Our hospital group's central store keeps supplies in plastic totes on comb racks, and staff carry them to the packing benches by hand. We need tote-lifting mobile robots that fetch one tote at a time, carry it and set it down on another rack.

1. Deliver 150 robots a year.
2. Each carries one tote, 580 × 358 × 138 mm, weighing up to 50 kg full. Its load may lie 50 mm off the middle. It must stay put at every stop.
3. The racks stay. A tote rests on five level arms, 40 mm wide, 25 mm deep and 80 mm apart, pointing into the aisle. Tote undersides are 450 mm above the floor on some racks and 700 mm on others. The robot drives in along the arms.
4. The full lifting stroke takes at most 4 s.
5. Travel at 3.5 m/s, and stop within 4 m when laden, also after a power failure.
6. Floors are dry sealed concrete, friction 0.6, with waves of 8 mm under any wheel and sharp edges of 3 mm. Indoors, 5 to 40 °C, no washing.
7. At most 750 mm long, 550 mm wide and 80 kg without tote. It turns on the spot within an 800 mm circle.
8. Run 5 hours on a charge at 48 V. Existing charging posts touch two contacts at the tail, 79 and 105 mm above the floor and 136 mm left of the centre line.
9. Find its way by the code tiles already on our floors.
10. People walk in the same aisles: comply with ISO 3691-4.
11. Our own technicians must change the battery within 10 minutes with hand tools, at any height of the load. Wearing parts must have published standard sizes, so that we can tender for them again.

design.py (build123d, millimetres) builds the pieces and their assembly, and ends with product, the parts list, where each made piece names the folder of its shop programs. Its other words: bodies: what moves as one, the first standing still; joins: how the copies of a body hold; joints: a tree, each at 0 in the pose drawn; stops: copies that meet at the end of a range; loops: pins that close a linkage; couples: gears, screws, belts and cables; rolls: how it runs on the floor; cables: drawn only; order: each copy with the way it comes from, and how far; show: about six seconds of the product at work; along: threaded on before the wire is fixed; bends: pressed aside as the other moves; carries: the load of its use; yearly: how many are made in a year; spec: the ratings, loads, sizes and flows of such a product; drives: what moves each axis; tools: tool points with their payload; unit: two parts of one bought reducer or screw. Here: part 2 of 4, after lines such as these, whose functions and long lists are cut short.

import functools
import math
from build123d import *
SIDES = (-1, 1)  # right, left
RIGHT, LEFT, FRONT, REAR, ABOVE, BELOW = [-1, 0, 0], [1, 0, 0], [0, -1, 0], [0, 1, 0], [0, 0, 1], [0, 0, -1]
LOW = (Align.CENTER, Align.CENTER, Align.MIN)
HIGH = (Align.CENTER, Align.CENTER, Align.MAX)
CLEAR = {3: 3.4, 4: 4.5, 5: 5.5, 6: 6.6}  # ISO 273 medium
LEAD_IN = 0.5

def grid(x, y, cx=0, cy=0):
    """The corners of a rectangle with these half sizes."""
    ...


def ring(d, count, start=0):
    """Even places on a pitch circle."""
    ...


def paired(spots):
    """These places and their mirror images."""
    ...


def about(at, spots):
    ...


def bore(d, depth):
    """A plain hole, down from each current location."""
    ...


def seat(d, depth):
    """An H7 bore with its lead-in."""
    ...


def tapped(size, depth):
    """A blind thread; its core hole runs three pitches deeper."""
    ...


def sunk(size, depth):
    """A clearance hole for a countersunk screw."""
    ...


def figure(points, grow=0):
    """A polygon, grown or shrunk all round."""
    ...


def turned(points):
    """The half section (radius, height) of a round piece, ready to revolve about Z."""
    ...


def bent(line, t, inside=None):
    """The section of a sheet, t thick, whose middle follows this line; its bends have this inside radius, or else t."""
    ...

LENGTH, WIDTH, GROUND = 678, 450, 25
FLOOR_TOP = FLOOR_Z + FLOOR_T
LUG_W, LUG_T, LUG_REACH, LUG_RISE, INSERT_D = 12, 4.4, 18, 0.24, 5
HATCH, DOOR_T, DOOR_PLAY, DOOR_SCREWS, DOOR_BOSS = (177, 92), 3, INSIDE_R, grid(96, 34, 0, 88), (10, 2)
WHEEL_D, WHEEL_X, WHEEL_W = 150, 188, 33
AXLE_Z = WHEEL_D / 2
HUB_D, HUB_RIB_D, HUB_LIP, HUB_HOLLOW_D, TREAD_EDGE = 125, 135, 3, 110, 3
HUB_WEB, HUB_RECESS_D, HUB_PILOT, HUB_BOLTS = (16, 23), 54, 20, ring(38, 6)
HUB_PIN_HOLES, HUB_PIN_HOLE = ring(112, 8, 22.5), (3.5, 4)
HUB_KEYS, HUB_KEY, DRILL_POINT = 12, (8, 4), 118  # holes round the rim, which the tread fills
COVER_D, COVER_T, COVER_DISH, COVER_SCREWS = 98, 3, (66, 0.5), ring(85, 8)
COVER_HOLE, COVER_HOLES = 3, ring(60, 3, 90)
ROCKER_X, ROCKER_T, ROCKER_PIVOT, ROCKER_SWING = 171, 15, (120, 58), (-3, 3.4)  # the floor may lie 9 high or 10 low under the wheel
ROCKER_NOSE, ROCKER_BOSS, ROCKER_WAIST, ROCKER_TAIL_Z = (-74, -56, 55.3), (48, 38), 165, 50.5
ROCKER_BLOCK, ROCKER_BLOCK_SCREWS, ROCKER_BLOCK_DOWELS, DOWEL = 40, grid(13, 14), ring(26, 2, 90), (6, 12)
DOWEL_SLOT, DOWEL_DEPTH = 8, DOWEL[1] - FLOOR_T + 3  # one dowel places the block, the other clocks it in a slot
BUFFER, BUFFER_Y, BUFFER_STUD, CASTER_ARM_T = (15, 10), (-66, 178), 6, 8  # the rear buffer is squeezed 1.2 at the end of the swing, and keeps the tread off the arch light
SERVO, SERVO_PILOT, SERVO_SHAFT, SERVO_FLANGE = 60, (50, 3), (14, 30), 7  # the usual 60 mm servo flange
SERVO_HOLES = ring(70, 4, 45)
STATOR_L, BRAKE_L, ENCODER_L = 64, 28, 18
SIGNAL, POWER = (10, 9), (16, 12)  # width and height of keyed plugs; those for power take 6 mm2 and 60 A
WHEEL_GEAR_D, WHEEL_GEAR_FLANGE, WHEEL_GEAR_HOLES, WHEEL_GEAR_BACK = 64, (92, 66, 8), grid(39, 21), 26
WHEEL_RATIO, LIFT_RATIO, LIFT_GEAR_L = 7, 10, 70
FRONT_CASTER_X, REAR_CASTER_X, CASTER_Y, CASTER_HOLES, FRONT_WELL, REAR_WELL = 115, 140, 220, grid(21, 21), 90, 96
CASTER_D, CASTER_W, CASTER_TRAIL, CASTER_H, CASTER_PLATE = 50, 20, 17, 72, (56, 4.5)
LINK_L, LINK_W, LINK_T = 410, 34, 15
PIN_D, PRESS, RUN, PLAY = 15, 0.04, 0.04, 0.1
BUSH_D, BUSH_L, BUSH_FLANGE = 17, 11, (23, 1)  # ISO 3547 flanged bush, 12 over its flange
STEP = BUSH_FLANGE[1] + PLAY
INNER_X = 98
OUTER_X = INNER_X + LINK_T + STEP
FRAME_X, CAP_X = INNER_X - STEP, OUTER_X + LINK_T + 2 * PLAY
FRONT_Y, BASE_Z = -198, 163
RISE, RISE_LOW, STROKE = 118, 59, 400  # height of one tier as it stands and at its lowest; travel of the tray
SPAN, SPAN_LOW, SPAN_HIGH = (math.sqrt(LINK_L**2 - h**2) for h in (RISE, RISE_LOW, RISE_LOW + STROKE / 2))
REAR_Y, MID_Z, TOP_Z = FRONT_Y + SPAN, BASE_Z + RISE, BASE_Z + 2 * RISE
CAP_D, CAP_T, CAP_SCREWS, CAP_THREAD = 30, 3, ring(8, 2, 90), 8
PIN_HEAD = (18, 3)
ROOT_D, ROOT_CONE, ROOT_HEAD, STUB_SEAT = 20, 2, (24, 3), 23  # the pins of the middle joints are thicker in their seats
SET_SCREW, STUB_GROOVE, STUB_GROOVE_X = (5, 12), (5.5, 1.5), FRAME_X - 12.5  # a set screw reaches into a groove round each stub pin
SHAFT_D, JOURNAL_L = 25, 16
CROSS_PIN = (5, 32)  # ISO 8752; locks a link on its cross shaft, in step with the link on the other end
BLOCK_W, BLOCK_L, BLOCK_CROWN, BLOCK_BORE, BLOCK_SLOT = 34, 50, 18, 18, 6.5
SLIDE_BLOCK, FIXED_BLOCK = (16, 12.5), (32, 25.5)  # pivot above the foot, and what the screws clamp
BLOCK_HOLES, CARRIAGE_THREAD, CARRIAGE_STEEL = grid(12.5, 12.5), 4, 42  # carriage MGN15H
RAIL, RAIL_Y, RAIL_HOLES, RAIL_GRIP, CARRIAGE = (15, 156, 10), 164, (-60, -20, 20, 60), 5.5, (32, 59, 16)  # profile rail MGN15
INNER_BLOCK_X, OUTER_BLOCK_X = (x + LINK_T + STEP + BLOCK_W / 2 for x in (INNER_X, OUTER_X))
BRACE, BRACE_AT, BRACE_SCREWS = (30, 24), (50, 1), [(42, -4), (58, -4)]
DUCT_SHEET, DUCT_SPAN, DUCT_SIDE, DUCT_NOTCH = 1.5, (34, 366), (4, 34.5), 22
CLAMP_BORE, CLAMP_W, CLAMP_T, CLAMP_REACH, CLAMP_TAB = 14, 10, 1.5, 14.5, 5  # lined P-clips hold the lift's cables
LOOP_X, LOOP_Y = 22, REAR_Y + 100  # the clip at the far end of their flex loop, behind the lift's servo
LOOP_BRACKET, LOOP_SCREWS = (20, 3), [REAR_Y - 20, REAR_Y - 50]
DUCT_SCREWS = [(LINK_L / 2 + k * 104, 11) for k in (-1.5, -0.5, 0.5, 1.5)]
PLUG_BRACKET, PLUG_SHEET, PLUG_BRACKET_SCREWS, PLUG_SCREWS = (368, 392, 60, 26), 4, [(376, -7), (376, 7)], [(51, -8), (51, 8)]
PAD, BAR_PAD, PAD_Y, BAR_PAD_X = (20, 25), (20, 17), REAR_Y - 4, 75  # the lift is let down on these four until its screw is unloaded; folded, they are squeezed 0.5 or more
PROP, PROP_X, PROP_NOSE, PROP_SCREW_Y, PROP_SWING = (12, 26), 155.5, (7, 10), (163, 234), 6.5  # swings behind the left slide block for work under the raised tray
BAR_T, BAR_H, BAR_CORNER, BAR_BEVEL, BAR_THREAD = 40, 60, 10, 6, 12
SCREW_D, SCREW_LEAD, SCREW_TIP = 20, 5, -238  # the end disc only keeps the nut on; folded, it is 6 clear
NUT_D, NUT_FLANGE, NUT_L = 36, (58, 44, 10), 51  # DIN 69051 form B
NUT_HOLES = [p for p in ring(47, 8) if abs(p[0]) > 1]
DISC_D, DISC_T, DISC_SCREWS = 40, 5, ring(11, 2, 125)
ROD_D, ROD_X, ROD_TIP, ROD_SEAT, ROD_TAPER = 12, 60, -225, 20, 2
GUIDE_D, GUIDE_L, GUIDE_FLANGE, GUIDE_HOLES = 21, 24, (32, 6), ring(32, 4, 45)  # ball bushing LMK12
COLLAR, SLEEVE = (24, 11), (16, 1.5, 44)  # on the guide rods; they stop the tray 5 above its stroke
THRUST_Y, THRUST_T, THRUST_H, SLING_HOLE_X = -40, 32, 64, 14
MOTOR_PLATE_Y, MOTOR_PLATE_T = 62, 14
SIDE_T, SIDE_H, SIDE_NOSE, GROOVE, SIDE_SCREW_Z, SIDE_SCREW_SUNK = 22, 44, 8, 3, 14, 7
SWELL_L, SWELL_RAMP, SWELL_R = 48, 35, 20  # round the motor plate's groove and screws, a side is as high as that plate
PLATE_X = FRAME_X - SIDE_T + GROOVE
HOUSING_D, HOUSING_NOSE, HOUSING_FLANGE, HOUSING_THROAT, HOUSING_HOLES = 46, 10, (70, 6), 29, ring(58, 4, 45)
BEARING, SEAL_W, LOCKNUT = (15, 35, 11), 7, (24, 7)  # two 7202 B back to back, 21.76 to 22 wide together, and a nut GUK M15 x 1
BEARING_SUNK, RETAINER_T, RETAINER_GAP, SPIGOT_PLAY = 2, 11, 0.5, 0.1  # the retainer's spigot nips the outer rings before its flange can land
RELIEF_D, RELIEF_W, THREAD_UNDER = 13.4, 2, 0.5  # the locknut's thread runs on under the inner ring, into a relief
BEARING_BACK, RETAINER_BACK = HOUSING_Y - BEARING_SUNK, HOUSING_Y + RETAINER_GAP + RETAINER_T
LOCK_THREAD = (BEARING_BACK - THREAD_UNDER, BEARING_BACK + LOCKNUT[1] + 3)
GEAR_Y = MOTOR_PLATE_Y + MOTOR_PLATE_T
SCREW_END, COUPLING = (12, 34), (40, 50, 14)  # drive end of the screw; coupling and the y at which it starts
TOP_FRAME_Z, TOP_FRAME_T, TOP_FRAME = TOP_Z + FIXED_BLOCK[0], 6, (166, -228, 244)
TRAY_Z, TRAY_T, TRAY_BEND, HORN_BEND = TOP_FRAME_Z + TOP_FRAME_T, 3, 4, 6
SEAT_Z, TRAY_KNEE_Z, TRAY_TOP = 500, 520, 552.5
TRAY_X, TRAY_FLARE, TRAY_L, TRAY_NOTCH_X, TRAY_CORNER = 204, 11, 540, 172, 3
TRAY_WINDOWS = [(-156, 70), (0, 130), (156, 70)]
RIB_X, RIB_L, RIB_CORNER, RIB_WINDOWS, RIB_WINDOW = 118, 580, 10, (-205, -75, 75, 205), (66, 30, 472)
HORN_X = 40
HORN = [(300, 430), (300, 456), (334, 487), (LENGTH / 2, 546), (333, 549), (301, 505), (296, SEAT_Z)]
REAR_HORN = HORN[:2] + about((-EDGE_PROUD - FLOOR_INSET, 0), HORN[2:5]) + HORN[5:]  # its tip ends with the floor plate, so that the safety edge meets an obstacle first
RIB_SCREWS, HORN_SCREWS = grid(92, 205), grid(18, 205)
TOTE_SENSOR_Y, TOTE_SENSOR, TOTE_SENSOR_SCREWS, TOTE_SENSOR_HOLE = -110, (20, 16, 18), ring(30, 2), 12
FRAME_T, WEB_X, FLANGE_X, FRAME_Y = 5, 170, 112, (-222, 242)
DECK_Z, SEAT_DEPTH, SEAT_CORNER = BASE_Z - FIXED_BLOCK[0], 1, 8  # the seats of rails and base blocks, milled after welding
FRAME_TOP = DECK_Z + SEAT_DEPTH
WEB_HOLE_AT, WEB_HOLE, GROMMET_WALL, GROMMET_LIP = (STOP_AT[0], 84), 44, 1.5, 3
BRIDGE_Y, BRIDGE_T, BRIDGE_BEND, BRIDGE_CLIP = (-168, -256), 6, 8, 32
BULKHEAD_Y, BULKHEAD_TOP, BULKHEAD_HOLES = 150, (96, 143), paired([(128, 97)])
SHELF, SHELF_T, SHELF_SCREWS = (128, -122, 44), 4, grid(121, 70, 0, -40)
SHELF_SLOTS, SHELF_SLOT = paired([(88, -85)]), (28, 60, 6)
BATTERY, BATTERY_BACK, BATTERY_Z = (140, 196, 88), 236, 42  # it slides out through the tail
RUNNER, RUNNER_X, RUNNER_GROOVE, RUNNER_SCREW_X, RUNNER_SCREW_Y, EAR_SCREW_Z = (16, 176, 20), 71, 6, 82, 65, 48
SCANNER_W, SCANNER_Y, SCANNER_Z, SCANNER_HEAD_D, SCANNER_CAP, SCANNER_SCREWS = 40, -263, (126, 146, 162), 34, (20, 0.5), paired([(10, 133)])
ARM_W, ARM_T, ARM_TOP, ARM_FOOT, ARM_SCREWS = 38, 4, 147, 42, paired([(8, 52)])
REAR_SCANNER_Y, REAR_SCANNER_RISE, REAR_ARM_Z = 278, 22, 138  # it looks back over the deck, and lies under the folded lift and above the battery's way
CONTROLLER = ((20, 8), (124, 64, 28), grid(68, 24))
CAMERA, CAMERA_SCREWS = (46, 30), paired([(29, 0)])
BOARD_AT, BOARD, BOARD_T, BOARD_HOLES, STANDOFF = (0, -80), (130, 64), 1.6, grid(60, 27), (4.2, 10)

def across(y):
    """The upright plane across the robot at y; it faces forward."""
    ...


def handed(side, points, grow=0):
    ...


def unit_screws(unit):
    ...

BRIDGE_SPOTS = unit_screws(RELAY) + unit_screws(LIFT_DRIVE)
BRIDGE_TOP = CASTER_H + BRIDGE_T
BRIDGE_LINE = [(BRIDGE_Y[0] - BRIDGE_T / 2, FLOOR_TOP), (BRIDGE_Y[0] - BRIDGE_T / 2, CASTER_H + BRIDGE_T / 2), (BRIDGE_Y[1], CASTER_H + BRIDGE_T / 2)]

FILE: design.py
def make_bridge():
    """The two front casters hang under it"""
    half = WEB_X - FRAME_T
    with BuildPart() as bridge:
        extrude(Plane.YZ * bent(BRIDGE_LINE, BRIDGE_T, BRIDGE_BEND), half, both=True)
        for s in SIDES:
            extrude(handed(s, [(half, BRIDGE_Y[1]), (half - BRIDGE_CLIP, BRIDGE_Y[1]), (half, BRIDGE_Y[1] + BRIDGE_CLIP)]), DECK_Z, mode=Mode.SUBTRACT)
        with Locations((0, 0, BRIDGE_TOP)):
            with Locations(paired(about((FRONT_CASTER_X, -CASTER_Y), CASTER_HOLES))):
                bore(5, BRIDGE_T)
            with Locations(BRIDGE_SPOTS):
                bore(4, BRIDGE_T)
        with Locations(across(BRIDGE_Y[0] - BRIDGE_T)), Locations(ARM_SCREWS):
            bore(4, BRIDGE_T)
    return bridge.part


def make_bulkhead():
    """Stands under both flanges and arches over the battery; X and Y are the robot's x and z"""
    web, under, (crown, top) = WEB_X - FRAME_T, FRAME_TOP - FRAME_T, BULKHEAD_TOP
    half = [(web, FLOOR_TOP), (web, under - FRAME_T - 1), (web - FRAME_T - 1, under), (FLANGE_X - 2, under), (crown, top)]
    with BuildPart() as bulkhead:
        with BuildSketch():
            add(figure(half + [(-x, z) for x, z in half[::-1]]))
            with Locations((0, BATTERY_Z + BATTERY[2] + 2)):
                RectangleRounded(HATCH[0], DECK_Z, 12, align=(Align.CENTER, Align.MAX), mode=Mode.SUBTRACT)
            with Locations(BULKHEAD_HOLES):
                Circle(WEB_HOLE / 2, mode=Mode.SUBTRACT)
        extrude(amount=FRAME_T)
    return bulkhead.part


def make_shelf():
    with BuildPart() as shelf:
        with BuildSketch():
            with Locations((0, SHELF[1])):
                RectangleRounded(2 * SHELF[0], SHELF[2] - SHELF[1], 4, align=(Align.CENTER, Align.MIN))
            with Locations(SHELF_SLOTS):
                RectangleRounded(*SHELF_SLOT, mode=Mode.SUBTRACT)
        extrude(amount=SHELF_T)
        with Locations((0, 0, SHELF_T)):
            for d, spots in ((CLEAR[4], SHELF_SCREWS), (4, unit_screws(CONTROLLER)), (3, CAMERA_SCREWS), (STANDOFF[0], about(BOARD_AT, BOARD_HOLES))):
                with Locations(spots):
                    bore(d, SHELF_T)
    return shelf.part


RUNNER_GROOVE_Z = BATTERY_Z - FLOOR_TOP


def make_battery_runner():
    """The battery's flange slides in its groove, which opens at x = 0. Both ends are tapped, so that it serves either side"""
    width, length, height = RUNNER
    with BuildPart() as runner:
        Box(*RUNNER, align=(Align.MIN, Align.CENTER, Align.MIN))
        with Locations((0, 0, RUNNER_GROOVE_Z)):
            Box(RUNNER_GROOVE, length, RUNNER_GROOVE, align=(Align.MIN, Align.CENTER, Align.MIN), mode=Mode.SUBTRACT)
        for s in SIDES:
            with Locations(Plane((RUNNER_SCREW_X - RUNNER_X, s * RUNNER_SCREW_Y, 0), z_dir=BELOW), Plane((RUNNER_SCREW_X - RUNNER_X, s * length / 2, EAR_SCREW_Z - FLOOR_TOP), z_dir=(0, s, 0))):
                tapped(4, 12)
    return runner.part


def make_service_prop():
    """X and Y are the robot's y and its height over the flange. The nose reaches over the carriage to the slide block at full stroke"""
    (thick, high), (reach, nose) = PROP, PROP_NOSE
    tip = math.ceil(FRONT_Y + SPAN_HIGH + BLOCK_L / 2 + 2)
    with BuildPart() as prop:
        with BuildSketch() as outline:
            add(figure([(tip, high), (tip, high - nose), (tip + reach, high - nose), (tip + reach, 0), (FRAME_Y[1], 0), (FRAME_Y[1], high)]))
            fillet(outline.vertices(), 1.5)
        extrude(amount=thick / 2, both=True)
        with Locations([Plane((y, high, 0), z_dir=(0, 1, 0)) for y in PROP_SCREW_Y]):
            bore(CLEAR[5], high)
    return prop.part


SCANNER_BACK = SCANNER_Y + SCANNER_W / 2
ARM_LINE = [(BRIDGE_Y[0] + ARM_T / 2, ARM_FOOT), (BRIDGE_Y[0] + ARM_T / 2, ARM_TOP - ARM_T / 2), (SCANNER_BACK + ARM_T / 2, ARM_TOP - ARM_T / 2), (SCANNER_BACK + ARM_T / 2, SCANNER_Z[0] - 1)]


def make_scanner_arm():
    with BuildPart() as arm:
        extrude(Plane.YZ * bent(ARM_LINE, ARM_T), ARM_W / 2, both=True)
        with Locations(across(BRIDGE_Y[0])), Locations(ARM_SCREWS):
            bore(CLEAR[4], ARM_T)
        with Locations(across(SCANNER_BACK)), Locations(SCANNER_SCREWS):
            bore(3, ARM_T)
    return arm.part


REAR_SCANNER_BACK, REAR_SCANNER_SCREWS = REAR_SCANNER_Y - SCANNER_W / 2, about((0, REAR_SCANNER_RISE), SCANNER_SCREWS)
REAR_ARM_LINE = [(BULKHEAD_Y + FRAME_T, REAR_ARM_Z), (REAR_SCANNER_BACK - ARM_T / 2, REAR_ARM_Z), (REAR_SCANNER_BACK - ARM_T / 2, REAR_SCANNER_SCREWS[0][1] + 8)]


def make_rear_scanner_arm():
    """Welded to the bulkhead's crown"""
    with BuildPart() as arm:
        extrude(Plane.YZ * bent(REAR_ARM_LINE, ARM_T), ARM_W / 2, both=True)
        with Locations(across(REAR_SCANNER_BACK - ARM_T)), Locations(REAR_SCANNER_SCREWS):
            bore(3, ARM_T)
    return arm.part


def make_distribution_board():
    with BuildPart() as board:
        with BuildSketch():
            RectangleRounded(*BOARD, 2)
            with Locations(BOARD_HOLES):
                Circle(1.6, mode=Mode.SUBTRACT)
        extrude(amount=BOARD_T)
    return board.part


# ================================================================ wheel units; round pieces have Z along the axle, outward
def make_rocker():
    """The beam of a bogie: wheel ahead of the pivot, caster behind it, and a buffer under each end. It lies in the robot's Y and Z"""
    (tip, neck, chin), (wide, tall), tail = ROCKER_NOSE, ROCKER_BOSS, CASTER_Y + CASTER_PLATE[0] / 2
    with BuildPart() as rocker:
        with BuildSketch() as outline:
            add(figure([(tip, chin), (neck, chin), (-wide, AXLE_Z - tall), (wide, AXLE_Z - tall), (tail, ROCKER_TAIL_Z), (tail, CASTER_H),
                        (ROCKER_WAIST, CASTER_H), (wide, AXLE_Z + tall), (-wide, AXLE_Z + tall), (tip, CASTER_H)]))
            fillet(outline.vertices().filter_by_position(Axis.X, -wide - 1, ROCKER_WAIST + 1), 10)
            fillet(outline.vertices().filter_by_position(Axis.X, tip - 1, neck + 1), 2)
        extrude(amount=ROCKER_T / 2, both=True)
        with Locations((0, 0, ROCKER_T / 2)):
            with Locations((0, AXLE_Z)):
                seat(WHEEL_GEAR_D, ROCKER_T)
                with Locations(WHEEL_GEAR_HOLES):
                    bore(5, ROCKER_T)
            with Locations(ROCKER_PIVOT):
                seat(PIN_D, ROCKER_T)
    return rocker.part


def make_caster_arm():
    """Welded on the rocker's tail; the caster hangs under its origin"""
    half = CASTER_PLATE[0] / 2
    with BuildPart() as arm:
        with BuildSketch() as outline:
            with Locations((-half - 2, 0)):
                Rectangle(half + 2 + ROCKER_X + ROCKER_T - 4 - REAR_CASTER_X, 2 * half, align=(Align.MIN, Align.CENTER))
            fillet(outline.vertices().group_by(Axis.X)[0], 5)
        extrude(amount=CASTER_ARM_T)
        with Locations((0, 0, CASTER_ARM_T)), Locations(CASTER_HOLES):
            bore(5, CASTER_ARM_T)
    return arm.part


def dowel_slot():
    """As wide as the dowel, and in line with the other's hole."""
    with BuildSketch() as slot:
        with Locations(ROCKER_BLOCK_DOWELS[1]):
            SlotOverall(DOWEL_SLOT, DOWEL[0], rotation=90)
    return slot.sketch


def make_rocker_block():
    """Holds the rocker's two bushes"""
    with BuildPart() as block:
        Box(ROCKER_BLOCK, ROCKER_BLOCK, ROCKER_BLOCK, align=LOW)
        fillet(block.edges().filter_by(Axis.X).group_by(Axis.Z)[-1], 5)
        for s in SIDES:
            with Locations(Plane((s * ROCKER_BLOCK / 2, 0, ROCKER_PIVOT[1] - FLOOR_TOP), z_dir=(s, 0, 0))):
                seat(BUSH_D, ROCKER_BLOCK)
        with Locations(Plane.XY.reverse()):
            with Locations(ROCKER_BLOCK_SCREWS):
                tapped(5, 13)
        with Locations((0, 0, DOWEL_DEPTH)), Locations(ROCKER_BLOCK_DOWELS[0]):
            bore(DOWEL[0], DOWEL_DEPTH)
        extrude(dowel_slot(), DOWEL_DEPTH, mode=Mode.SUBTRACT)
    return block.part


def pin_profile(running, cone, root_d, pressed, head=None):
    """Half section of a pivot pin from its free end down: running seat, a cone, press seat, and a head or a lead-in."""
    run, tight, end = (PIN_D - RUN) / 2, (root_d + PRESS) / 2, -running - cone - pressed
    top = [(0, 0), (run - LEAD_IN, 0), (run, -LEAD_IN), (run, -running), (tight, -running - cone)]
    if head:
        return top + [(tight, end), (head[0] / 2, end), (head[0] / 2, end - head[1]), (0, end - head[1])]
    return top + [(tight, end + 1), (tight - LEAD_IN, end), (0, end)]


STUB_PIN = pin_profile(CAP_X - FRAME_X, ROOT_CONE, ROOT_D, STUB_SEAT - ROOT_CONE)
CARRIER_PIN = pin_profile(CAP_X - FRAME_X, ROOT_CONE, ROOT_D, SIDE_T - ROOT_CONE, ROOT_HEAD)
CENTRE_PIN = pin_profile(CAP_X - INNER_X - LINK_T - 1, 1, PIN_D, LINK_T, PIN_HEAD)
ROCKER_SHAFT = pin_profile(ROCKER_BLOCK + 2 * STEP - 1, 1, PIN_D, ROCKER_T, PIN_HEAD)
STUB_GROOVE_D, STUB_GROOVE_Z = ROOT_D - 2 * STUB_GROOVE[1], STUB_GROOVE_X - CAP_X - STUB_GROOVE[0] / 2


def pin(profile):
    with BuildPart() as part:
        revolve(turned(profile), Axis.Z)
        with Locations(CAP_SCREWS):
            tapped(3, CAP_THREAD)
    return part.part


def make_stub_pin():
    """Pressed to the floor of its seat in the crossbar."""
    with BuildPart() as stub:
        add(pin(STUB_PIN))
        add(Pos(0, 0, STUB_GROOVE_Z) * tube(ROOT_D + 1, STUB_GROOVE_D, STUB_GROOVE[0]), mode=Mode.SUBTRACT)
    return stub.part


def make_carrier_pin():
    """Pressed through the carrier's side from inside, up to its head."""
    return pin(CARRIER_PIN)


def make_centre_pin():
    return pin(CENTRE_PIN)


def make_rocker_shaft():
    return pin(ROCKER_SHAFT)


def disc_profile(d, t):
    return [(0, t), (d / 2 - LEAD_IN, t), (d / 2, t - LEAD_IN), (d / 2, 0), (0, 0)]


def make_cap():
    with BuildPart() as cap:
        revolve(turned(disc_profile(CAP_D, CAP_T)), Axis.Z)
        with Locations((0, 0, CAP_T)), Locations(CAP_SCREWS):
            sunk(3, CAP_T)
    return cap.part


def tube(outer, inner, length):
    with BuildPart() as part:
        Cylinder(outer / 2, length, align=LOW)
        Cylinder(inner / 2, length, align=LOW, mode=Mode.SUBTRACT)
    return part.part


HUB_RIM = [(HUB_D / 2, 0), (HUB_D / 2, HUB_LIP), (HUB_RIB_D / 2, HUB_LIP), (HUB_RIB_D / 2, WHEEL_W - HUB_LIP), (HUB_D / 2, WHEEL_W - HUB_LIP), (HUB_D / 2, WHEEL_W)]
HUB_FRONT = [(COVER_D / 2 + 0.2, WHEEL_W), (COVER_D / 2 + 0.2, WHEEL_W - COVER_T), (HUB_RECESS_D / 2, WHEEL_W - COVER_T), (HUB_RECESS_D / 2, HUB_WEB[1]), (HUB_PILOT / 2, HUB_WEB[1])]
HUB_BACK = [(HUB_PILOT / 2, HUB_WEB[0] + LEAD_IN), (HUB_PILOT / 2 + LEAD_IN, HUB_WEB[0]), (HUB_HOLLOW_D / 2, HUB_WEB[0]), (HUB_HOLLOW_D / 2, 0)]


HUB_KEY_PLACES = [Plane((x, y, WHEEL_W / 2), z_dir=(x, y, 0)) for x, y in ring(HUB_RIB_D, HUB_KEYS)]


def hub_key():
    """The room that a drill leaves in the rim."""
    r, depth = HUB_KEY[0] / 2, HUB_KEY[1]
    with BuildPart() as key:
        revolve(turned([(0, 1), (r, 1), (r, -depth), (0, -depth - r / math.tan(math.radians(DRILL_POINT / 2)))]), Axis.Z)
    return key.part


def make_wheel_hub():
    with BuildPart() as hub:
        revolve(turned(HUB_RIM + HUB_FRONT + HUB_BACK), Axis.Z)
        with Locations(HUB_KEY_PLACES):
            add(hub_key(), mode=Mode.SUBTRACT)
        with Locations((0, 0, HUB_WEB[1])), Locations(HUB_BOLTS):
            bore(CLEAR[6], HUB_WEB[1])
        with Locations((0, 0, WHEEL_W - COVER_T)), Locations(COVER_SCREWS):
            tapped(3, 8)
        with Locations((0, 0, WHEEL_W)), Locations(HUB_PIN_HOLES):
            bore(*HUB_PIN_HOLE)
    return hub.part


def make_tread():
    """Polyurethane, bonded to the blasted and primed rim and keyed into it."""
    with BuildPart() as tread:
        revolve(turned(HUB_RIM + [(WHEEL_D / 2 - 0.3, WHEEL_W), (WHEEL_D / 2, WHEEL_W / 2), (WHEEL_D / 2 - 0.3, 0)]), Axis.Z)
        fillet([e for e in tread.edges().filter_by(GeomType.CIRCLE) if abs(e.radius - WHEEL_D / 2 + 0.3) < 0.01], TREAD_EDGE)
        with Locations(HUB_KEY_PLACES):
            add(hub_key())
    return tread.part


WHEEL_COVER = disc_profile(COVER_D, COVER_T)


def make_wheel_cover():
    with BuildPart() as cover:
        revolve(turned(WHEEL_COVER), Axis.Z)
        with Locations((0, 0, COVER_T)):
            bore(*COVER_DISH)
            with Locations(COVER_SCREWS):
                sunk(3, COVER_T)
            with Locations(COVER_HOLES):
                bore(COVER_HOLE, COVER_T)
    return cover.part


# ================================================================ scissor
def link(middle_d, small_holes=()):
    """A link along X: pinned on a cross shaft at its start, bushed at its end."""
    with BuildPart() as bar:
        with BuildSketch():
            with Locations((LINK_L / 2, 0)):
                SlotCenterToCenter(LINK_L, LINK_W)
        extrude(amount=LINK_T / 2, both=True)
        chamfer(bar.edges().filter_by(Plane.XY), LEAD_IN)
        for face in (Plane.XY.offset(LINK_T / 2), Plane((0, 0, -LINK_T / 2), x_dir=(1, 0, 0), z_dir=(0, 0, -1))):
            for x, d in ((0, PIN_D), (LINK_L / 2, middle_d), (LINK_L, BUSH_D)):
                with Locations(face), Locations((x, 0)):
                    seat(d, LINK_T)
        with Locations(Plane((0, LINK_W / 2, 0), z_dir=(0, 1, 0))):
            bore(CROSS_PIN[0], LINK_W)
        for d, spots in small_holes:
            with Locations((0, 0, LINK_T / 2)), Locations(spots):
                bore(d, LINK_T)
    return bar.part


def make_inner_link():
    return link(PIN_D)


def make_upper_outer_link():
    return link(BUSH_D)


def make_lower_outer_link():
    return link(BUSH_D, [(CLEAR[6], BRACE_SCREWS), (3, DUCT_SCREWS + PLUG_BRACKET_SCREWS)])


def shaft_profile(shoulder):
    """Half of a cross shaft, from its end to the middle: one ground journal for bush and link, then the body."""
    run, end = (PIN_D - RUN) / 2, shoulder + LINK_T + STEP + JOURNAL_L
    return [(0, end), (run - LEAD_IN, end), (run, end - LEAD_IN), (run, shoulder), (SHAFT_D / 2 - LEAD_IN, shoulder), (SHAFT_D / 2, shoulder - LEAD_IN)]


def cross_shaft(shoulder):
    half = shaft_profile(shoulder)
    with BuildPart() as shaft:
        revolve(turned(half + [(r, -z) for r, z in half[::-1]]), Axis.Z)
        with Locations([Plane((0, PIN_D / 2, s * (shoulder + LINK_T / 2)), z_dir=(0, 1, 0)) for s in SIDES]):
            bore(CROSS_PIN[0], PIN_D)
    return shaft.part


def make_outer_shaft():
    return cross_shaft(OUTER_X)


def make_inner_shaft():
    return cross_shaft(INNER_X)


def make_brace():
    """Ties the lower outer links together; it lies in their coordinates."""
    with BuildPart() as brace:
        with BuildSketch():
            with Locations(BRACE_AT):
                Rectangle(*BRACE)
        extrude(amount=OUTER_X, both=True)
        for s in SIDES:
            with Locations([Plane((u, v, s * OUTER_X), z_dir=(0, 0, s)) for u, v in BRACE_SCREWS]):
                tapped(6, 17)
    return brace.part


def pivot_block(height, grip):
    """Stands on z = 0, with its blind bore toward -X; the two outer screws lie in open slots."""
    top = height + BLOCK_CROWN
    with BuildPart() as block:
        Box(BLOCK_W, BLOCK_L, top, align=LOW)
        with Locations(Plane((-BLOCK_W / 2, 0, height), z_dir=(-1, 0, 0))):
            seat(BUSH_D, BLOCK_BORE)
        with Locations((0, 0, top)), Locations(BLOCK_HOLES):
            bore(CLEAR[3], top)
        with Locations([(x, y, top) for x, y in BLOCK_HOLES if x < 0]):
            bore(6, top - grip)
        with BuildSketch(Plane.XY.offset(top)):
            with Locations([(x + 5, y) for x, y in BLOCK_HOLES if x > 0]):
                SlotCenterToCenter(10, BLOCK_SLOT)
        extrude(amount=grip - top, mode=Mode.SUBTRACT)
    return block.part


def make_fixed_block():
    return pivot_block(*FIXED_BLOCK)


def make_slide_block():
    return pivot_block(*SLIDE_BLOCK)


DUCT_ROOF, DUCT_L = DUCT_SIDE[1] - DUCT_SHEET / 2, DUCT_SPAN[1] - DUCT_SPAN[0] - 2 * DUCT_NOTCH
DUCT_LINE = [(DUCT_SIDE[0], -DUCT_SHEET / 2), (DUCT_ROOF, -DUCT_SHEET / 2), (DUCT_ROOF, LINK_T)]

def make_cable_cover():
    """Outer wall and roof of the duct on the right lower link; in the link's coordinates, with z = 0 on its outer face."""
    with BuildPart() as cover:
        extrude(Plane.YZ.offset(DUCT_SPAN[0]) * bent(DUCT_LINE, DUCT_SHEET), DUCT_SPAN[1] - DUCT_SPAN[0], dir=(1, 0, 0))
        with Locations([(u, LINK_W / 2, 0) for u in DUCT_SPAN]):  # room for the cable clamps
            Box(2 * DUCT_NOTCH, LINK_W, 2 * LINK_W, align=(Align.CENTER, Align.MIN, Align.CENTER), mode=Mode.SUBTRACT)
        with Locations((LINK_L / 2, 0)):
            bore(CAP_D + 4, DUCT_SHEET)
        with Locations(DUCT_SCREWS):
            bore(CLEAR[3], DUCT_SHEET)
    return cover.part


def make_duct_angle():
    """Floor and inner wall of that duct: it keeps the cables from the inner link, which shears past"""
    with BuildPart() as angle:
        Box(DUCT_L, LINK_T, LINK_T, align=(Align.MIN,) * 3)
        with Locations((0, DUCT_SHEET, DUCT_SHEET)):
            Box(DUCT_L, LINK_T, LINK_T, align=(Align.MIN,) * 3, mode=Mode.SUBTRACT)
    return angle.part


PLUG_LINE = [(PLUG_BRACKET[0], -PLUG_SHEET / 2), (PLUG_BRACKET[1] - PLUG_SHEET / 2, -PLUG_SHEET / 2), (PLUG_BRACKET[1] - PLUG_SHEET / 2, -PLUG_BRACKET[2])]
PLUG_FACE = Plane((PLUG_BRACKET[1], 0, 0), x_dir=(0, 0, -1), z_dir=(1, 0, 0))


def make_plug_bracket():
    """Holds the tray cable's plug out beside the rear middle joint; in the same coordinates."""
    with BuildPart() as bracket:
        extrude(Plane.XZ * bent(PLUG_LINE, PLUG_SHEET), PLUG_BRACKET[3] / 2, both=True)
        with Locations(PLUG_BRACKET_SCREWS):
            bore(CLEAR[3], PLUG_SHEET)
        with Locations(PLUG_FACE), Locations(PLUG_SCREWS):
            bore(CLEAR[3], PLUG_SHEET)
    return bracket.part


# ================================================================ lift drive; plates have Z toward the nose, and their back on z = 0
GUIDE_SPOTS = [p for s in SIDES for p in about((s * ROD_X, 0), GUIDE_HOLES)]


def make_crossbar():
    with BuildPart() as bar:
        with BuildSketch():
            RectangleRounded(2 * FRAME_X, BAR_H, BAR_CORNER)
        extrude(amount=BAR_T)
        chamfer(bar.edges().group_by(Axis.Z)[-1], BAR_BEVEL)
        with Locations(Plane.XY.reverse()):
            seat(NUT_D, BAR_T)
            for size, spots in ((6, NUT_HOLES), (4, GUIDE_SPOTS)):  # the screws' plain shanks lie in the clearance holes
                with Locations(spots):
                    bore(size, BAR_T)
                    bore(CLEAR[size], BAR_T - BAR_THREAD)
            with Locations(paired([(ROD_X, 0)])):
                seat(GUIDE_D, GUIDE_L + 1)
                bore(ROD_D + 1, BAR_T)
        for s in SIDES:
            with Locations(Plane((s * FRAME_X, 0, BAR_T / 2), z_dir=(s, 0, 0))):
                seat(ROOT_D, STUB_SEAT)
            with Locations(Plane((s * STUB_GROOVE_X, 0, 0), z_dir=BELOW)):
                bore(SET_SCREW[0], BAR_T / 2)
            with Locations(Plane((s * BAR_PAD_X, -BAR_H / 2, BAR_T / 2), z_dir=(0, -1, 0))):
                tapped(4, BUFFER_STUD + 1.5)
    return bar.part


def carrier_plate(height, thickness):
    """A plate between the carrier's sides; a dowel in each end brings its bore in line with the other plate's."""
    with BuildPart() as plate:
        with BuildSketch():
            RectangleRounded(2 * PLATE_X, height, 4)
        extrude(amount=thickness)
        for s in SIDES:
            with Locations([Plane((s * PLATE_X, k * SIDE_SCREW_Z, thickness / 2), z_dir=(s, 0, 0)) for k in SIDES]):
                tapped(6, 15)
            with Locations(Plane((s * PLATE_X, 0, thickness / 2), z_dir=(s, 0, 0))):
                seat(DOWEL[0], DOWEL[1] / 2 + 3)
    return plate.part


def make_thrust_plate():
    with BuildPart() as plate:
        add(carrier_plate(THRUST_H, THRUST_T))
        with Locations(Plane.XY.reverse()):
            seat(HOUSING_D, THRUST_T)
            with Locations(HOUSING_HOLES):
                tapped(5, 14)
        with Locations((0, 0, THRUST_T)), Locations(paired([(ROD_X, 0)])):
            seat(ROD_D, ROD_SEAT)
            bore(CLEAR[6], THRUST_T)
        with Locations(Plane((SLING_HOLE_X, THRUST_H / 2, THRUST_T / 2), z_dir=(0, 1, 0))):
            tapped(5, 6)
    return plate.part


def make_motor_plate():
    with BuildPart() as plate:
        add(carrier_plate(THRUST_H, MOTOR_PLATE_T))
        with Locations(Plane.XY.reverse()):
            seat(SERVO_PILOT[0], MOTOR_PLATE_T)
            with Locations(SERVO_HOLES):
                bore(CLEAR[5], MOTOR_PLATE_T)
    return plate.part


SIDE_GROOVES = [(THRUST_Y + THRUST_T / 2, THRUST_T), (MOTOR_PLATE_Y + MOTOR_PLATE_T / 2, MOTOR_PLATE_T)]
SIDE_SCREWS = [(y, k * SIDE_SCREW_Z) for y, w in SIDE_GROOVES for k in SIDES]
GROOVE_PLAY = 0.06
SIDE_END = REAR_Y + SIDE_H / 2


def make_carrier_side():
    """X is the robot's Y; the grooved inner face is z = 0. The grooves take the screw's pull."""
    start, middle, foot = THRUST_Y - SIDE_NOSE, SIDE_GROOVES[1][0], SWELL_L / 2 + SWELL_RAMP
    with BuildPart() as side:
        with BuildSketch() as outline:
            with Locations((start, 0)):
                Rectangle(SIDE_END - start, SIDE_H, align=(Align.MIN, Align.CENTER))
            for s in SIDES:
                add(figure(about((middle, 0), [(-foot, s * SIDE_H / 2), (-SWELL_L / 2, s * THRUST_H / 2), (SWELL_L / 2, s * THRUST_H / 2), (foot, s * SIDE_H / 2)])))
            fillet(outline.vertices().filter_by_position(Axis.X, start + 1, SIDE_END - 1), SWELL_R)
            fillet(outline.vertices().group_by(Axis.X)[-1], 3)
            with Locations([(REAR_Y - SPAN_LOW / 2, s * RISE_LOW / 2) for s in SIDES]):  # room for the centre pins' heads when the lift is folded
                Circle(PIN_HEAD[0] / 2 + 2, mode=Mode.SUBTRACT)
        extrude(amount=SIDE_T)
        for y, width in SIDE_GROOVES:
            with Locations((y, 0)):
                Box(width + GROOVE_PLAY, THRUST_H, GROOVE, align=LOW, mode=Mode.SUBTRACT)
            with Locations(Plane((y, 0, GROOVE), z_dir=BELOW)):
                seat(DOWEL[0], SIDE_T)
        with Locations(Plane((REAR_Y, 0, 0), z_dir=BELOW)):
            seat(ROOT_D, SIDE_T)
        with Locations((0, 0, SIDE_T)), Locations(SIDE_SCREWS):
            bore(CLEAR[6], SIDE_T)
            bore(11, SIDE_SCREW_SUNK)
        with Locations([Plane((y, SIDE_H / 2, SIDE_T / 2), z_dir=(0, 1, 0)) for y in LOOP_SCREWS]):  # for the loop bracket, on the left
            tapped(4, 9)
        with Locations([Plane((PAD_Y, s * SIDE_H / 2, SIDE_T / 2), z_dir=(0, s, 0)) for s in SIDES]):  # for the buffer, on either hand
            tapped(4, BUFFER_STUD + 1.5)
    return side.part


LOOP_SPOTS, LOOP_CLIP_AT = [(FRAME_X - SIDE_T / 2, y) for y in LOOP_SCREWS], (LOOP_X, LOOP_Y - CLAMP_REACH)


def make_loop_bracket():
    """Lies on the left carrier side and reaches round behind the servo, where it holds the far end of the cables' flex loop"""
    (x, front), (tip, y), half = LOOP_SPOTS[1], LOOP_CLIP_AT, LOOP_BRACKET[0] / 2
    with BuildPart() as bracket:
        with BuildSketch() as outline:
            add(figure([(x - half, front - half), (x + half, front - half), (x + half, y + half), (tip - half, y + half), (tip - half, y - half), (x - half, y - half)]))
            fillet(outline.vertices(), 5)
        extrude(amount=LOOP_BRACKET[1])
        with Locations((0, 0, LOOP_BRACKET[1])):
            for d, spots in ((CLEAR[4], LOOP_SPOTS), (3, [LOOP_CLIP_AT])):
                with Locations(spots):
                    bore(d, LOOP_BRACKET[1])
    return bracket.part


HOUSING_L, HOUSING_POCKET = HOUSING_FLANGE[1] + THRUST_T + HOUSING_NOSE, 2 * BEARING[2] + BEARING_SUNK
HOUSING_OUTSIDE = [((HOUSING_D - RUN) / 2 - 1, HOUSING_L), ((HOUSING_D - RUN) / 2, HOUSING_L - 1), ((HOUSING_D - RUN) / 2, HOUSING_FLANGE[1]),
                   (HOUSING_FLANGE[0] / 2, HOUSING_FLANGE[1]), (HOUSING_FLANGE[0] / 2, 0)]
HOUSING_BACK = [(BEARING[1] / 2 + LEAD_IN, 0), (BEARING[1] / 2, LEAD_IN), (BEARING[1] / 2, HOUSING_POCKET), (HOUSING_THROAT / 2, HOUSING_POCKET)]
HOUSING_FRONT = [(HOUSING_THROAT / 2, HOUSING_L - SEAL_W - 2), (BEARING[1] / 2, HOUSING_L - SEAL_W - 2), (BEARING[1] / 2, HOUSING_L - LEAD_IN), (BEARING[1] / 2 + LEAD_IN, HOUSING_L)]


def make_bearing_housing():
    """Two bearings from behind, the seal from the front; its flange bears on the back of the thrust plate."""
    with BuildPart() as housing:
        revolve(turned(HOUSING_OUTSIDE + HOUSING_BACK + HOUSING_FRONT), Axis.Z)
        with Locations((0, 0, HOUSING_FLANGE[1])), Locations(HOUSING_HOLES):
            bore(CLEAR[5], HOUSING_FLANGE[1])
    return housing.part


RETAINER_L, SPIGOT_R = RETAINER_BACK - BEARING_BACK, (BEARING[1] - SPIGOT_PLAY) / 2
RETAINER_OUTSIDE = [(SPIGOT_R - LEAD_IN, RETAINER_L), (SPIGOT_R, RETAINER_L - LEAD_IN), (SPIGOT_R, RETAINER_T), (HOUSING_FLANGE[0] / 2, RETAINER_T), (HOUSING_FLANGE[0] / 2, 0)]
RETAINER_BORE = [(HOUSING_THROAT / 2, 0), (HOUSING_THROAT / 2, RETAINER_L)]


def make_retainer():
    """Its spigot enters the housing and clamps both outer rings against the shoulder"""
    with BuildPart() as retainer:
        revolve(turned(RETAINER_OUTSIDE + RETAINER_BORE), Axis.Z)
        with Locations((0, 0, RETAINER_T)), Locations(HOUSING_HOLES):
            bore(CLEAR[5], RETAINER_T)
    return retainer.part


def make_end_disc():
    with BuildPart() as disc:
        revolve(turned(disc_profile(DISC_D, DISC_T)), Axis.Z)
        with Locations((0, 0, DISC_T)), Locations(DISC_SCREWS):
            sunk(4, DISC_T)
    return disc.part


def make_stop_sleeve():
    """Passes the load of the upper stop from the collar to the thrust plate"""
    return tube(SLEEVE[0], SLEEVE[0] - 2 * SLEEVE[1], SLEEVE[2])


ROD_L = THRUST_Y + ROD_SEAT - ROD_TIP
ROD_LEAD_IN = [(ROD_D / 2, ROD_L - ROD_TAPER), (ROD_D / 2 - LEAD_IN, ROD_L)]


def make_guide_rod():
    with BuildPart() as rod:
        revolve(turned([(0, 0), (ROD_D / 2, 0), *ROD_LEAD_IN, (0, ROD_L)]), Axis.Z)
        with Locations(Plane.XY.reverse()):
            tapped(6, 15)
    return rod.part


# ================================================================ tray; heights as the lift stands
TOTE_SENSOR_SPOTS = about((0, TOTE_SENSOR_Y), TOTE_SENSOR_SCREWS)
TOP_BLOCK_SPOTS = paired(about((INNER_BLOCK_X, FRONT_Y), BLOCK_HOLES))
TOP_RAIL_SPOTS = paired([(OUTER_BLOCK_X, RAIL_Y + y) for y in RAIL_HOLES])


def make_top_frame():
    half, front, rear = TOP_FRAME
    with BuildPart() as frame:
        with BuildSketch():
            with Locations((0, front)):
                RectangleRounded(2 * half, rear - front, 10, align=(Align.CENTER, Align.MIN))
            with Locations(grid(72, 90)):
                RectangleRounded(90, 160, 12, mode=Mode.SUBTRACT)
        extrude(amount=TOP_FRAME_T)
        with Locations((0, 0, TOP_FRAME_T)):
            for d, spots in ((5, RIB_SCREWS + HORN_SCREWS), (3, TOP_BLOCK_SPOTS + TOP_RAIL_SPOTS + TOTE_SENSOR_SPOTS), (TOTE_SENSOR_HOLE, [(0, TOTE_SENSOR_Y)])):
                with Locations(spots):
                    bore(d, TOP_FRAME_T)
    return frame.part


def channel_line(floor, *wall):
    """The middle line of a channel whose underside is at this height."""
    half = [(wall[0][0], floor + TRAY_T / 2), *wall]
    return [(-x, z) for x, z in half[::-1]] + half


TRAY_LINE = channel_line(TRAY_Z, (TRAY_X - TRAY_T / 2, TRAY_KNEE_Z), (TRAY_X - TRAY_T / 2 + TRAY_FLARE, TRAY_TOP))
RIB_LINE = channel_line(TRAY_Z + TRAY_T, (RIB_X, SEAT_Z))
HORN_LINE = channel_line(TRAY_Z + 2 * TRAY_T, (HORN_X, TRAY_TOP))


def comb_holes(floor, screws):
    """Clearance holes in the floor of a channel."""
    with Locations((0, 0, floor + TRAY_T)):
        for d, spots in ((CLEAR[5], screws), (TOTE_SENSOR_HOLE, [(0, TOTE_SENSOR_Y)])):
            with Locations(spots):
                bore(d, TRAY_T)


def rib_windows():
    with BuildSketch(Plane.YZ) as windows:
        with Locations([(y, RIB_WINDOW[2]) for y in RIB_WINDOWS]):
            RectangleRounded(*RIB_WINDOW[:2], 3)
    return windows.sketch


def make_tray():
    with BuildPart() as tray:
        extrude(Plane.XZ * bent(TRAY_LINE, TRAY_T, TRAY_BEND), TRAY_L / 2, both=True)
        fillet(tray.edges().filter_by_position(Axis.Z, TRAY_TOP - 0.1, TRAY_TOP + 0.1), TRAY_CORNER)
        for y, length in TRAY_WINDOWS:  # they run through the bend into the floor
            with Locations([(s * WIDTH / 2, y, SEAT_Z) for s in SIDES]):
                Box(WIDTH - 2 * TRAY_NOTCH_X, length, SEAT_Z - TRAY_Z + 1, align=HIGH, mode=Mode.SUBTRACT)
        comb_holes(TRAY_Z, RIB_SCREWS + HORN_SCREWS)
    return tray.part


def make_rib_channel():
    with BuildPart() as ribs:
        extrude(Plane.XZ * bent(RIB_LINE, TRAY_T, TRAY_BEND), RIB_L / 2, both=True)
        fillet(ribs.edges().filter_by(Axis.X).group_by(Axis.Z)[-1], RIB_CORNER)
        extrude(rib_windows(), WIDTH / 2, both=True, mode=Mode.SUBTRACT)
        comb_holes(TRAY_Z + TRAY_T, RIB_SCREWS + HORN_SCREWS)
    return ribs.part


def make_horn_channel():
    with BuildPart() as horns:
        extrude(Plane.XZ * bent(HORN_LINE, TRAY_T, HORN_BEND), LENGTH / 2, both=True)
        with BuildSketch(Plane.YZ) as outline:
            add(figure(REAR_HORN + [(-y, z) for y, z in HORN[::-1]]))
            fillet(outline.vertices().filter_by_position(Axis.Y, HORN[2][1] - 1, TRAY_TOP), 2)
        extrude(amount=WIDTH / 2, both=True, mode=Mode.INTERSECT)
        extrude(rib_windows(), WIDTH / 2, both=True, mode=Mode.SUBTRACT)
        comb_holes(TRAY_Z + 2 * TRAY_T, HORN_SCREWS)
    return horns.part


# ================================================================ bought parts
SCREW_HEADS = {  # head diameter, height, and socket across flats
    "ISO4762": {3: (5.5, 3, 2.5), 4: (7, 4, 3), 5: (8.5, 5, 4), 6: (10, 6, 5)},
    "ISO7380": {3: (5.7, 1.65, 2), 4: (7.6, 2.2, 2.5), 5: (9.5, 2.75, 3), 6: (10.5, 3.3, 4)},
    "ISO10642": {3: (6.72, 1.86, 2), 4: (8.96, 2.48, 2.5)},
    "TAPPING": {2.9: (5.5, 2.4, 2)},
}


@functools.cache
def screw(name):
    """A standard screw; its shank points to -Z from the face that bears."""
    kind, size = name.split()
    d, length = (float(v) for v in size.lstrip("M").split("x"))
    head, high, socket = SCREW_HEADS[kind][d]
    shank = [(0, -length), (0.38 * d, -length), (d / 2, 0.12 * d - length)]
    if kind == "ISO10642":
        outline, top = shank + [(d / 2, -high), (head / 2, 0), (0, 0)], 0
    elif kind == "ISO4762":
        outline, top = shank + [(d / 2, 0), (head / 2, 0), (head / 2, 0.9 * high), (0.45 * head, high), (0, high)], high
    else:
        outline, top = shank + [(d / 2, 0), (head / 2, 0), (head / 2, 0.2 * high), (0.4 * head, 0.65 * high), (0.25 * head, high), (0, high)], high
    with BuildPart() as part:
        revolve(turned(outline), Axis.Z)
        with BuildSketch(Plane.XY.offset(top)):
            RegularPolygon(socket / 2, 6, major_radius=False)
        extrude(amount=-0.55 * high, mode=Mode.SUBTRACT)
    return part.part


def make_insert():
    with BuildPart() as insert:
        Cylinder(INSERT_D / 2, 4, align=HIGH)
        bore(4, 4)
    return insert.part


def make_set_screw():
    """ISO 4026; its socket end is z = 0."""
    d, length = SET_SCREW
    with BuildPart() as part:
        Cylinder(d / 2, length, align=HIGH)
        chamfer(part.edges().sort_by(Axis.Z)[0], 0.6)
        with BuildSketch():
            RegularPolygon(d / 4, 6, major_radius=False)
        extrude(amount=-3, mode=Mode.SUBTRACT)
    return part.part


def make_cross_pin():
    with BuildPart() as cross_pin:
        add(Pos(0, 0, -CROSS_PIN[1] / 2) * tube(CROSS_PIN[0], CROSS_PIN[0] - 2, CROSS_PIN[1]))
        chamfer(cross_pin.edges().filter_by(GeomType.CIRCLE).group_by(SortBy.RADIUS)[-1], LEAD_IN)
        Box(CROSS_PIN[0], 0.6, CROSS_PIN[1], align=(Align.MIN, Align.CENTER, Align.CENTER), mode=Mode.SUBTRACT)
    return cross_pin.part


def make_nut():
    with BuildPart() as nut:  # ISO 10511 M3
        with BuildSketch():
            RegularPolygon(2.75, 6, major_radius=False)
        extrude(amount=2.4)
        with Locations((0, 0, 2.4)):
            Cone(2.6, 2.2, 1.6, align=LOW)
        Cylinder(1.5, 4, align=LOW, mode=Mode.SUBTRACT)
    return nut.part


def make_dowel():
    with BuildPart() as dowel:
        Cylinder(DOWEL[0] / 2, DOWEL[1], align=LOW)
        chamfer(dowel.edges().filter_by(GeomType.CIRCLE), 0.6)
    return dowel.part


def grommet(length, width, corner, sheet):
    """Lines a hole with round corners in a sheet that lies under z = 0; its lip lies on top."""
    with BuildPart() as part:
        for grow, start, end, mode in ((0, -sheet, 0, Mode.ADD), (GROMMET_LIP, 0, GROMMET_WALL, Mode.ADD), (-GROMMET_WALL, -sheet, GROMMET_WALL, Mode.SUBTRACT)):
            with BuildSketch(Plane.XY.offset(start)):
                if 2 * corner < width:
                    RectangleRounded(length + 2 * grow, width + 2 * grow, corner + grow)
                else:
                    Circle(corner + grow)
            extrude(amount=end - start, mode=mode)
    return part.part


def make_bush():
    with BuildPart() as bush:
        add(tube(BUSH_D, PIN_D, BUSH_L))
        add(Pos(0, 0, -BUSH_FLANGE[1]) * tube(BUSH_FLANGE[0], PIN_D, BUSH_FLANGE[1]))
    return bush.part


def servo_section():
    """The square frame of a servo, relieved at the corners for its screws."""
    with BuildSketch() as section:
        Rectangle(SERVO, SERVO)
        with Locations(grid(SERVO / 2, SERVO / 2)):
            RectangleRounded(21, 21, 4, mode=Mode.SUBTRACT)
    return section.sketch


def make_servo_stator():
    """Housing and windings; the flange face is z = 0."""
    with BuildPart() as stator:
        extrude(servo_section(), -STATOR_L)
        with BuildSketch():
            RectangleRounded(SERVO, SERVO, 3)
        extrude(amount=-SERVO_FLANGE)
        Cylinder(SERVO_PILOT[0] / 2, SERVO_PILOT[1], align=LOW)
        with Locations(SERVO_HOLES):
            bore(CLEAR[5], SERVO_FLANGE)
        with Locations((0, 0, SERVO_PILOT[1])):
            bore(SERVO_SHAFT[0] + 0.1, STATOR_L + SERVO_PILOT[1])
        with Locations((0, 0, -10)):
            bore(31, STATOR_L - 18)
    return stator.part


def keyed_shaft(start, length):
    """A shaft end of 14 with its DIN 6885 key of 5."""
    with BuildPart() as shaft:
        with Locations((0, 0, start)):
            Cylinder(SERVO_SHAFT[0] / 2, length, align=LOW)
            with Locations((SERVO_SHAFT[0] / 2, 0, length - 16)):
                Box(4, 5, 16, align=LOW)
    return shaft.part


def make_servo_rotor():
    back = STATOR_L + BRAKE_L + ENCODER_L - 6
    with BuildPart() as rotor:
        add(keyed_shaft(-back, back + SERVO_SHAFT[1]))
        with Locations((0, 0, -10.1)):
            Cylinder(15, STATOR_L - 18.2, align=HIGH)
    return rotor.part


def servo_end(start, length, depth, plug):
    """A section behind the stator, with its keyed socket toward +Y."""
    with BuildPart() as section:
        extrude(Plane.XY.offset(-start) * servo_section(), -length)
        with Locations((0, SERVO / 2, -start - length / 2)):
            Box(20, plug[1], plug[0], align=(Align.CENTER, Align.MIN, Align.CENTER))
        with Locations((0, 0, -start)):
            bore(SERVO_SHAFT[0] + 0.1, depth)
    return section.part


def make_servo_brake():
    return servo_end(STATOR_L, BRAKE_L, BRAKE_L, POWER)


def make_servo_encoder():
    return servo_end(STATOR_L + BRAKE_L, ENCODER_L, ENCODER_L - 4, SIGNAL)


def gearbox_adapter(length):
    """The motor end of a gearbox, from the motor's face at z = 0."""
    with BuildPart() as adapter:
        with BuildSketch():
            RectangleRounded(SERVO, SERVO, 3)
        extrude(amount=length)
        with Locations(Plane.XY.reverse()):
            bore(SERVO_PILOT[0], SERVO_PILOT[1] + 0.5)
            with Locations(SERVO_HOLES):
                tapped(5, 11)
    return adapter.part


SUN_L = 36


def make_sun():
    """A gearbox's input: the keyed clamp hub on the motor's shaft, and the sun wheel."""
    with BuildPart() as sun:
        with Locations((0, 0, SERVO_PILOT[1] + 0.1)):
            Cylinder(13, SUN_L - SERVO_PILOT[1] - 0.2, align=LOW)
        add(keyed_shaft(0, SERVO_SHAFT[1]), mode=Mode.SUBTRACT)
        with Locations((SERVO_SHAFT[0] / 2, 0, 0)):
            Box(4, 5, SERVO_SHAFT[1], align=LOW, mode=Mode.SUBTRACT)
    return sun.part


WHEEL_MOTOR_X = ROCKER_X - WHEEL_GEAR_BACK
WHEEL_GEAR_FACE = WHEEL_X + HUB_WEB[0] - WHEEL_MOTOR_X


def make_wheel_gear_case():
    with BuildPart() as case:
        add(gearbox_adapter(WHEEL_GEAR_BACK))
        with BuildSketch(Plane.XY.offset(WHEEL_GEAR_BACK)):
            RectangleRounded(*WHEEL_GEAR_FLANGE[:2], 6)
            with Locations(WHEEL_GEAR_HOLES):
                Circle(CLEAR[5] / 2, mode=Mode.SUBTRACT)
        extrude(amount=-WHEEL_GEAR_FLANGE[2])
        with Locations((0, 0, WHEEL_GEAR_BACK)):
            Cylinder(WHEEL_GEAR_D / 2, WHEEL_GEAR_FACE - WHEEL_GEAR_BACK - 3, align=LOW)
        with Locations((0, 0, WHEEL_GEAR_FACE)):
            bore(26.1, WHEEL_GEAR_FACE)
            bore(52.1, WHEEL_GEAR_FACE - SUN_L)
    return case.part


def make_wheel_gear_output():
    with BuildPart() as output:
        with Locations((0, 0, WHEEL_GEAR_FACE)):
            Cylinder(26, WHEEL_GEAR_FACE - SUN_L - 0.1, align=HIGH)
            Cylinder(HUB_PILOT / 2, 4, align=LOW)
            with Locations(HUB_BOLTS):
                tapped(6, 11)
    return output.part


def make_lift_gear_case():
    with BuildPart() as case:
        add(gearbox_adapter(WHEEL_GEAR_BACK))
        with Locations((0, 0, LIFT_GEAR_L)):
            Cylinder(SERVO / 2 - 0.5, LIFT_GEAR_L - WHEEL_GEAR_BACK, align=HIGH)
            Cylinder(SERVO_PILOT[0] / 2, SERVO_PILOT[1], align=LOW)
        with BuildSketch(Plane.XY.offset(LIFT_GEAR_L)):
            RectangleRounded(SERVO, SERVO, 3)
        extrude(amount=-14)
        with Locations((0, 0, LIFT_GEAR_L)), Locations(SERVO_HOLES):
            bore(5, 14)
        with Locations((0, 0, LIFT_GEAR_L + SERVO_PILOT[1])):
            bore(SERVO_SHAFT[0] + 0.1, LIFT_GEAR_L)
        with Locations((0, 0, LIFT_GEAR_L - 12)):
            bore(26.1, LIFT_GEAR_L - 12)
            bore(44.1, LIFT_GEAR_L - 12 - SUN_L)
    return case.part


def make_lift_gear_output():
    with BuildPart() as output:
        add(keyed_shaft(SUN_L + 0.1, LIFT_GEAR_L - SUN_L + SERVO_SHAFT[1] - 0.1))
        with Locations((0, 0, SUN_L + 0.1)):
            Cylinder(22, LIFT_GEAR_L - 12.2 - SUN_L, align=LOW)
    return output.part


def make_coupling():
    """Z points to the nose from the face on the gearbox's side."""
    outer, length, start = COUPLING
    with BuildPart() as coupling:
        Cylinder(outer / 2, length, align=LOW)
        with Locations((0, 0, length / 2)):
            add(Pos(0, 0, -4) * tube(outer + 1, outer - 4, 8), mode=Mode.SUBTRACT)
        add(keyed_shaft(-1, SERVO_SHAFT[1] - GEAR_Y + start + length + 1), mode=Mode.SUBTRACT)
        with Locations((SERVO_SHAFT[0] / 2, 0, 0)):
            Box(4, 5, 10, align=LOW, mode=Mode.SUBTRACT)
        with Locations((0, 0, length)):
            bore(SCREW_END[0], SCREW_END[1] - start)
            with Locations((SCREW_END[0] / 2, 0)):
                Box(3, 4, SCREW_END[1] - start, align=HIGH, mode=Mode.SUBTRACT)
    return coupling.part


KEY, KEY_SUNK = (4, 4, 14), 2.5  # DIN 6885 A
KEY_SEAT = Pos(0, SCREW_END[0] / 2 - KEY_SUNK, KEY[2] / 2 + 2 - SCREW_END[1]) * Rot(-90, 0, 0)


def make_key():
    with BuildPart() as key:
        with BuildSketch():
            SlotOverall(KEY[2], KEY[0], rotation=90)
        extrude(amount=KEY[1])
    return key.part


def make_ball_screw():
    """Bought with its ends machined: a plain land and a taper for the seal, the journal, a relief, the locknut's thread; z is minus the robot's y."""
    shoulder, (thread_start, thread_end) = BEARING_BACK - 2 * BEARING[2], LOCK_THREAD
    with BuildPart() as spindle:
        revolve(turned([(r, -y) for r, y in [(0, SCREW_TIP), (SCREW_D / 2, SCREW_TIP), (SCREW_D / 2, shoulder - 3), (SCREW_D / 2 - 0.8, shoulder), (BEARING[0] / 2, shoulder),
                                             (BEARING[0] / 2, thread_end - 1), (BEARING[0] / 2 - 1, thread_end), (SCREW_END[0] / 2, thread_end),
                                             (SCREW_END[0] / 2, SCREW_END[1] - LEAD_IN), (SCREW_END[0] / 2 - LEAD_IN, SCREW_END[1]), (0, SCREW_END[1])]]), Axis.Z)
        add(Pos(0, 0, -thread_start) * tube(SCREW_D, RELIEF_D, RELIEF_W), mode=Mode.SUBTRACT)
        add(KEY_SEAT * make_key(), mode=Mode.SUBTRACT)
        with Locations((0, 0, -SCREW_TIP)), Locations(DISC_SCREWS):
            tapped(4, 9)
    return spindle.part


def make_ball_nut():
    """The flange's front face is z = 0; the body reaches through the crossbar, and its wiper shows in front."""
    with BuildPart() as nut:
        with BuildSketch():
            Circle(NUT_FLANGE[0] / 2)
            Rectangle(NUT_FLANGE[0], NUT_FLANGE[1], mode=Mode.INTERSECT)
            with Locations(NUT_HOLES):
                Circle(CLEAR[6] / 2, mode=Mode.SUBTRACT)
        extrude(amount=-NUT_FLANGE[2])
        with Locations((0, 0, NUT_L - NUT_FLANGE[2])):
            Cylinder(NUT_D / 2, NUT_L, align=HIGH)
            bore(SCREW_D + 0.1, NUT_L)
            bore(NUT_D - 6, 2)
    return nut.part


def make_guide_bushing():
    with BuildPart() as bushing:
        with BuildSketch():
            RectangleRounded(GUIDE_FLANGE[0], GUIDE_FLANGE[0], 4)
            with Locations(GUIDE_HOLES):
                Circle(CLEAR[4] / 2, mode=Mode.SUBTRACT)
        extrude(amount=-GUIDE_FLANGE[1])
        with Locations((0, 0, GUIDE_L)):
            Cylinder(GUIDE_D / 2, GUIDE_L, align=HIGH)
            bore(ROD_D + 0.04, GUIDE_L + GUIDE_FLANGE[1])
    return bushing.part


def make_rail():
    with BuildPart() as rail:
        Box(*RAIL, align=LOW)
        with Locations([(s * RAIL[0] / 2, 0, 7) for s in SIDES]):
            Box(2, RAIL[1], 2, mode=Mode.SUBTRACT)
        with Locations([(0, y, RAIL[2]) for y in RAIL_HOLES]):
            bore(3.5, RAIL[2])
            bore(6, RAIL[2] - RAIL_GRIP)
    return rail.part


def make_carriage():
    with BuildPart() as carriage:
        with Locations((0, 0, CARRIAGE[2])):
            Box(*CARRIAGE[:2], CARRIAGE[2] - 4, align=HIGH)
            with Locations(BLOCK_HOLES):
                bore(3, CARRIAGE_THREAD)
        Box(RAIL[0] + 0.06, CARRIAGE[1], RAIL[2] + 0.03, align=LOW, mode=Mode.SUBTRACT)
        with Locations([(s * RAIL[0] / 2, 0, 7) for s in SIDES]):
            Box(1.9, CARRIAGE[1], 1.94)
    return carriage.part


def make_caster_plate():
    with BuildPart() as plate:
        with BuildSketch(Plane.XY.offset(CASTER_H)):
            RectangleRounded(CASTER_PLATE[0], CASTER_PLATE[0], 5)
            with Locations(CASTER_HOLES):
                Circle(CLEAR[5] / 2, mode=Mode.SUBTRACT)
        extrude(amount=-CASTER_PLATE[1])
        with Locations((0, 0, CASTER_H - CASTER_PLATE[1] - 11.1)):  # kingpin
            Cylinder(6, 11.1, align=LOW)
            Cylinder(9, 2, align=HIGH)
    return plate.part


def make_caster_fork():
    crown, inside = CASTER_H - CASTER_PLATE[1] - 0.05, CASTER_W / 2 + 0.2
    with BuildPart() as fork:
        with Locations((0, 0, crown)):
            Cylinder(21, 11, align=HIGH)
        with BuildSketch(Plane.YZ) as cheeks:
            add(figure([(-12, crown - 10), (16, crown - 10), (CASTER_TRAIL + 9, CASTER_D / 2 - 8), (CASTER_TRAIL - 9, CASTER_D / 2 - 8)]))
            fillet(cheeks.vertices().group_by(Axis.Y)[0], 5)
        extrude(amount=inside + 3, both=True)
        with Locations((0, 0, crown - 11)):
            Box(2 * inside, FRONT_WELL, CASTER_H, align=HIGH, mode=Mode.SUBTRACT)
        with Locations((0, 0, crown)):
            bore(12.1, 11)
        with Locations(Plane.YZ), Locations((CASTER_TRAIL, CASTER_D / 2)):
            Cylinder(4, 2 * inside)
    return fork.part


def make_caster_wheel():
    with BuildPart() as wheel:
        Cylinder(CASTER_D / 2, CASTER_W)
        fillet(wheel.edges().filter_by(GeomType.CIRCLE), 4)
        Cylinder(4.05, CASTER_W, mode=Mode.SUBTRACT)
    return wheel.part
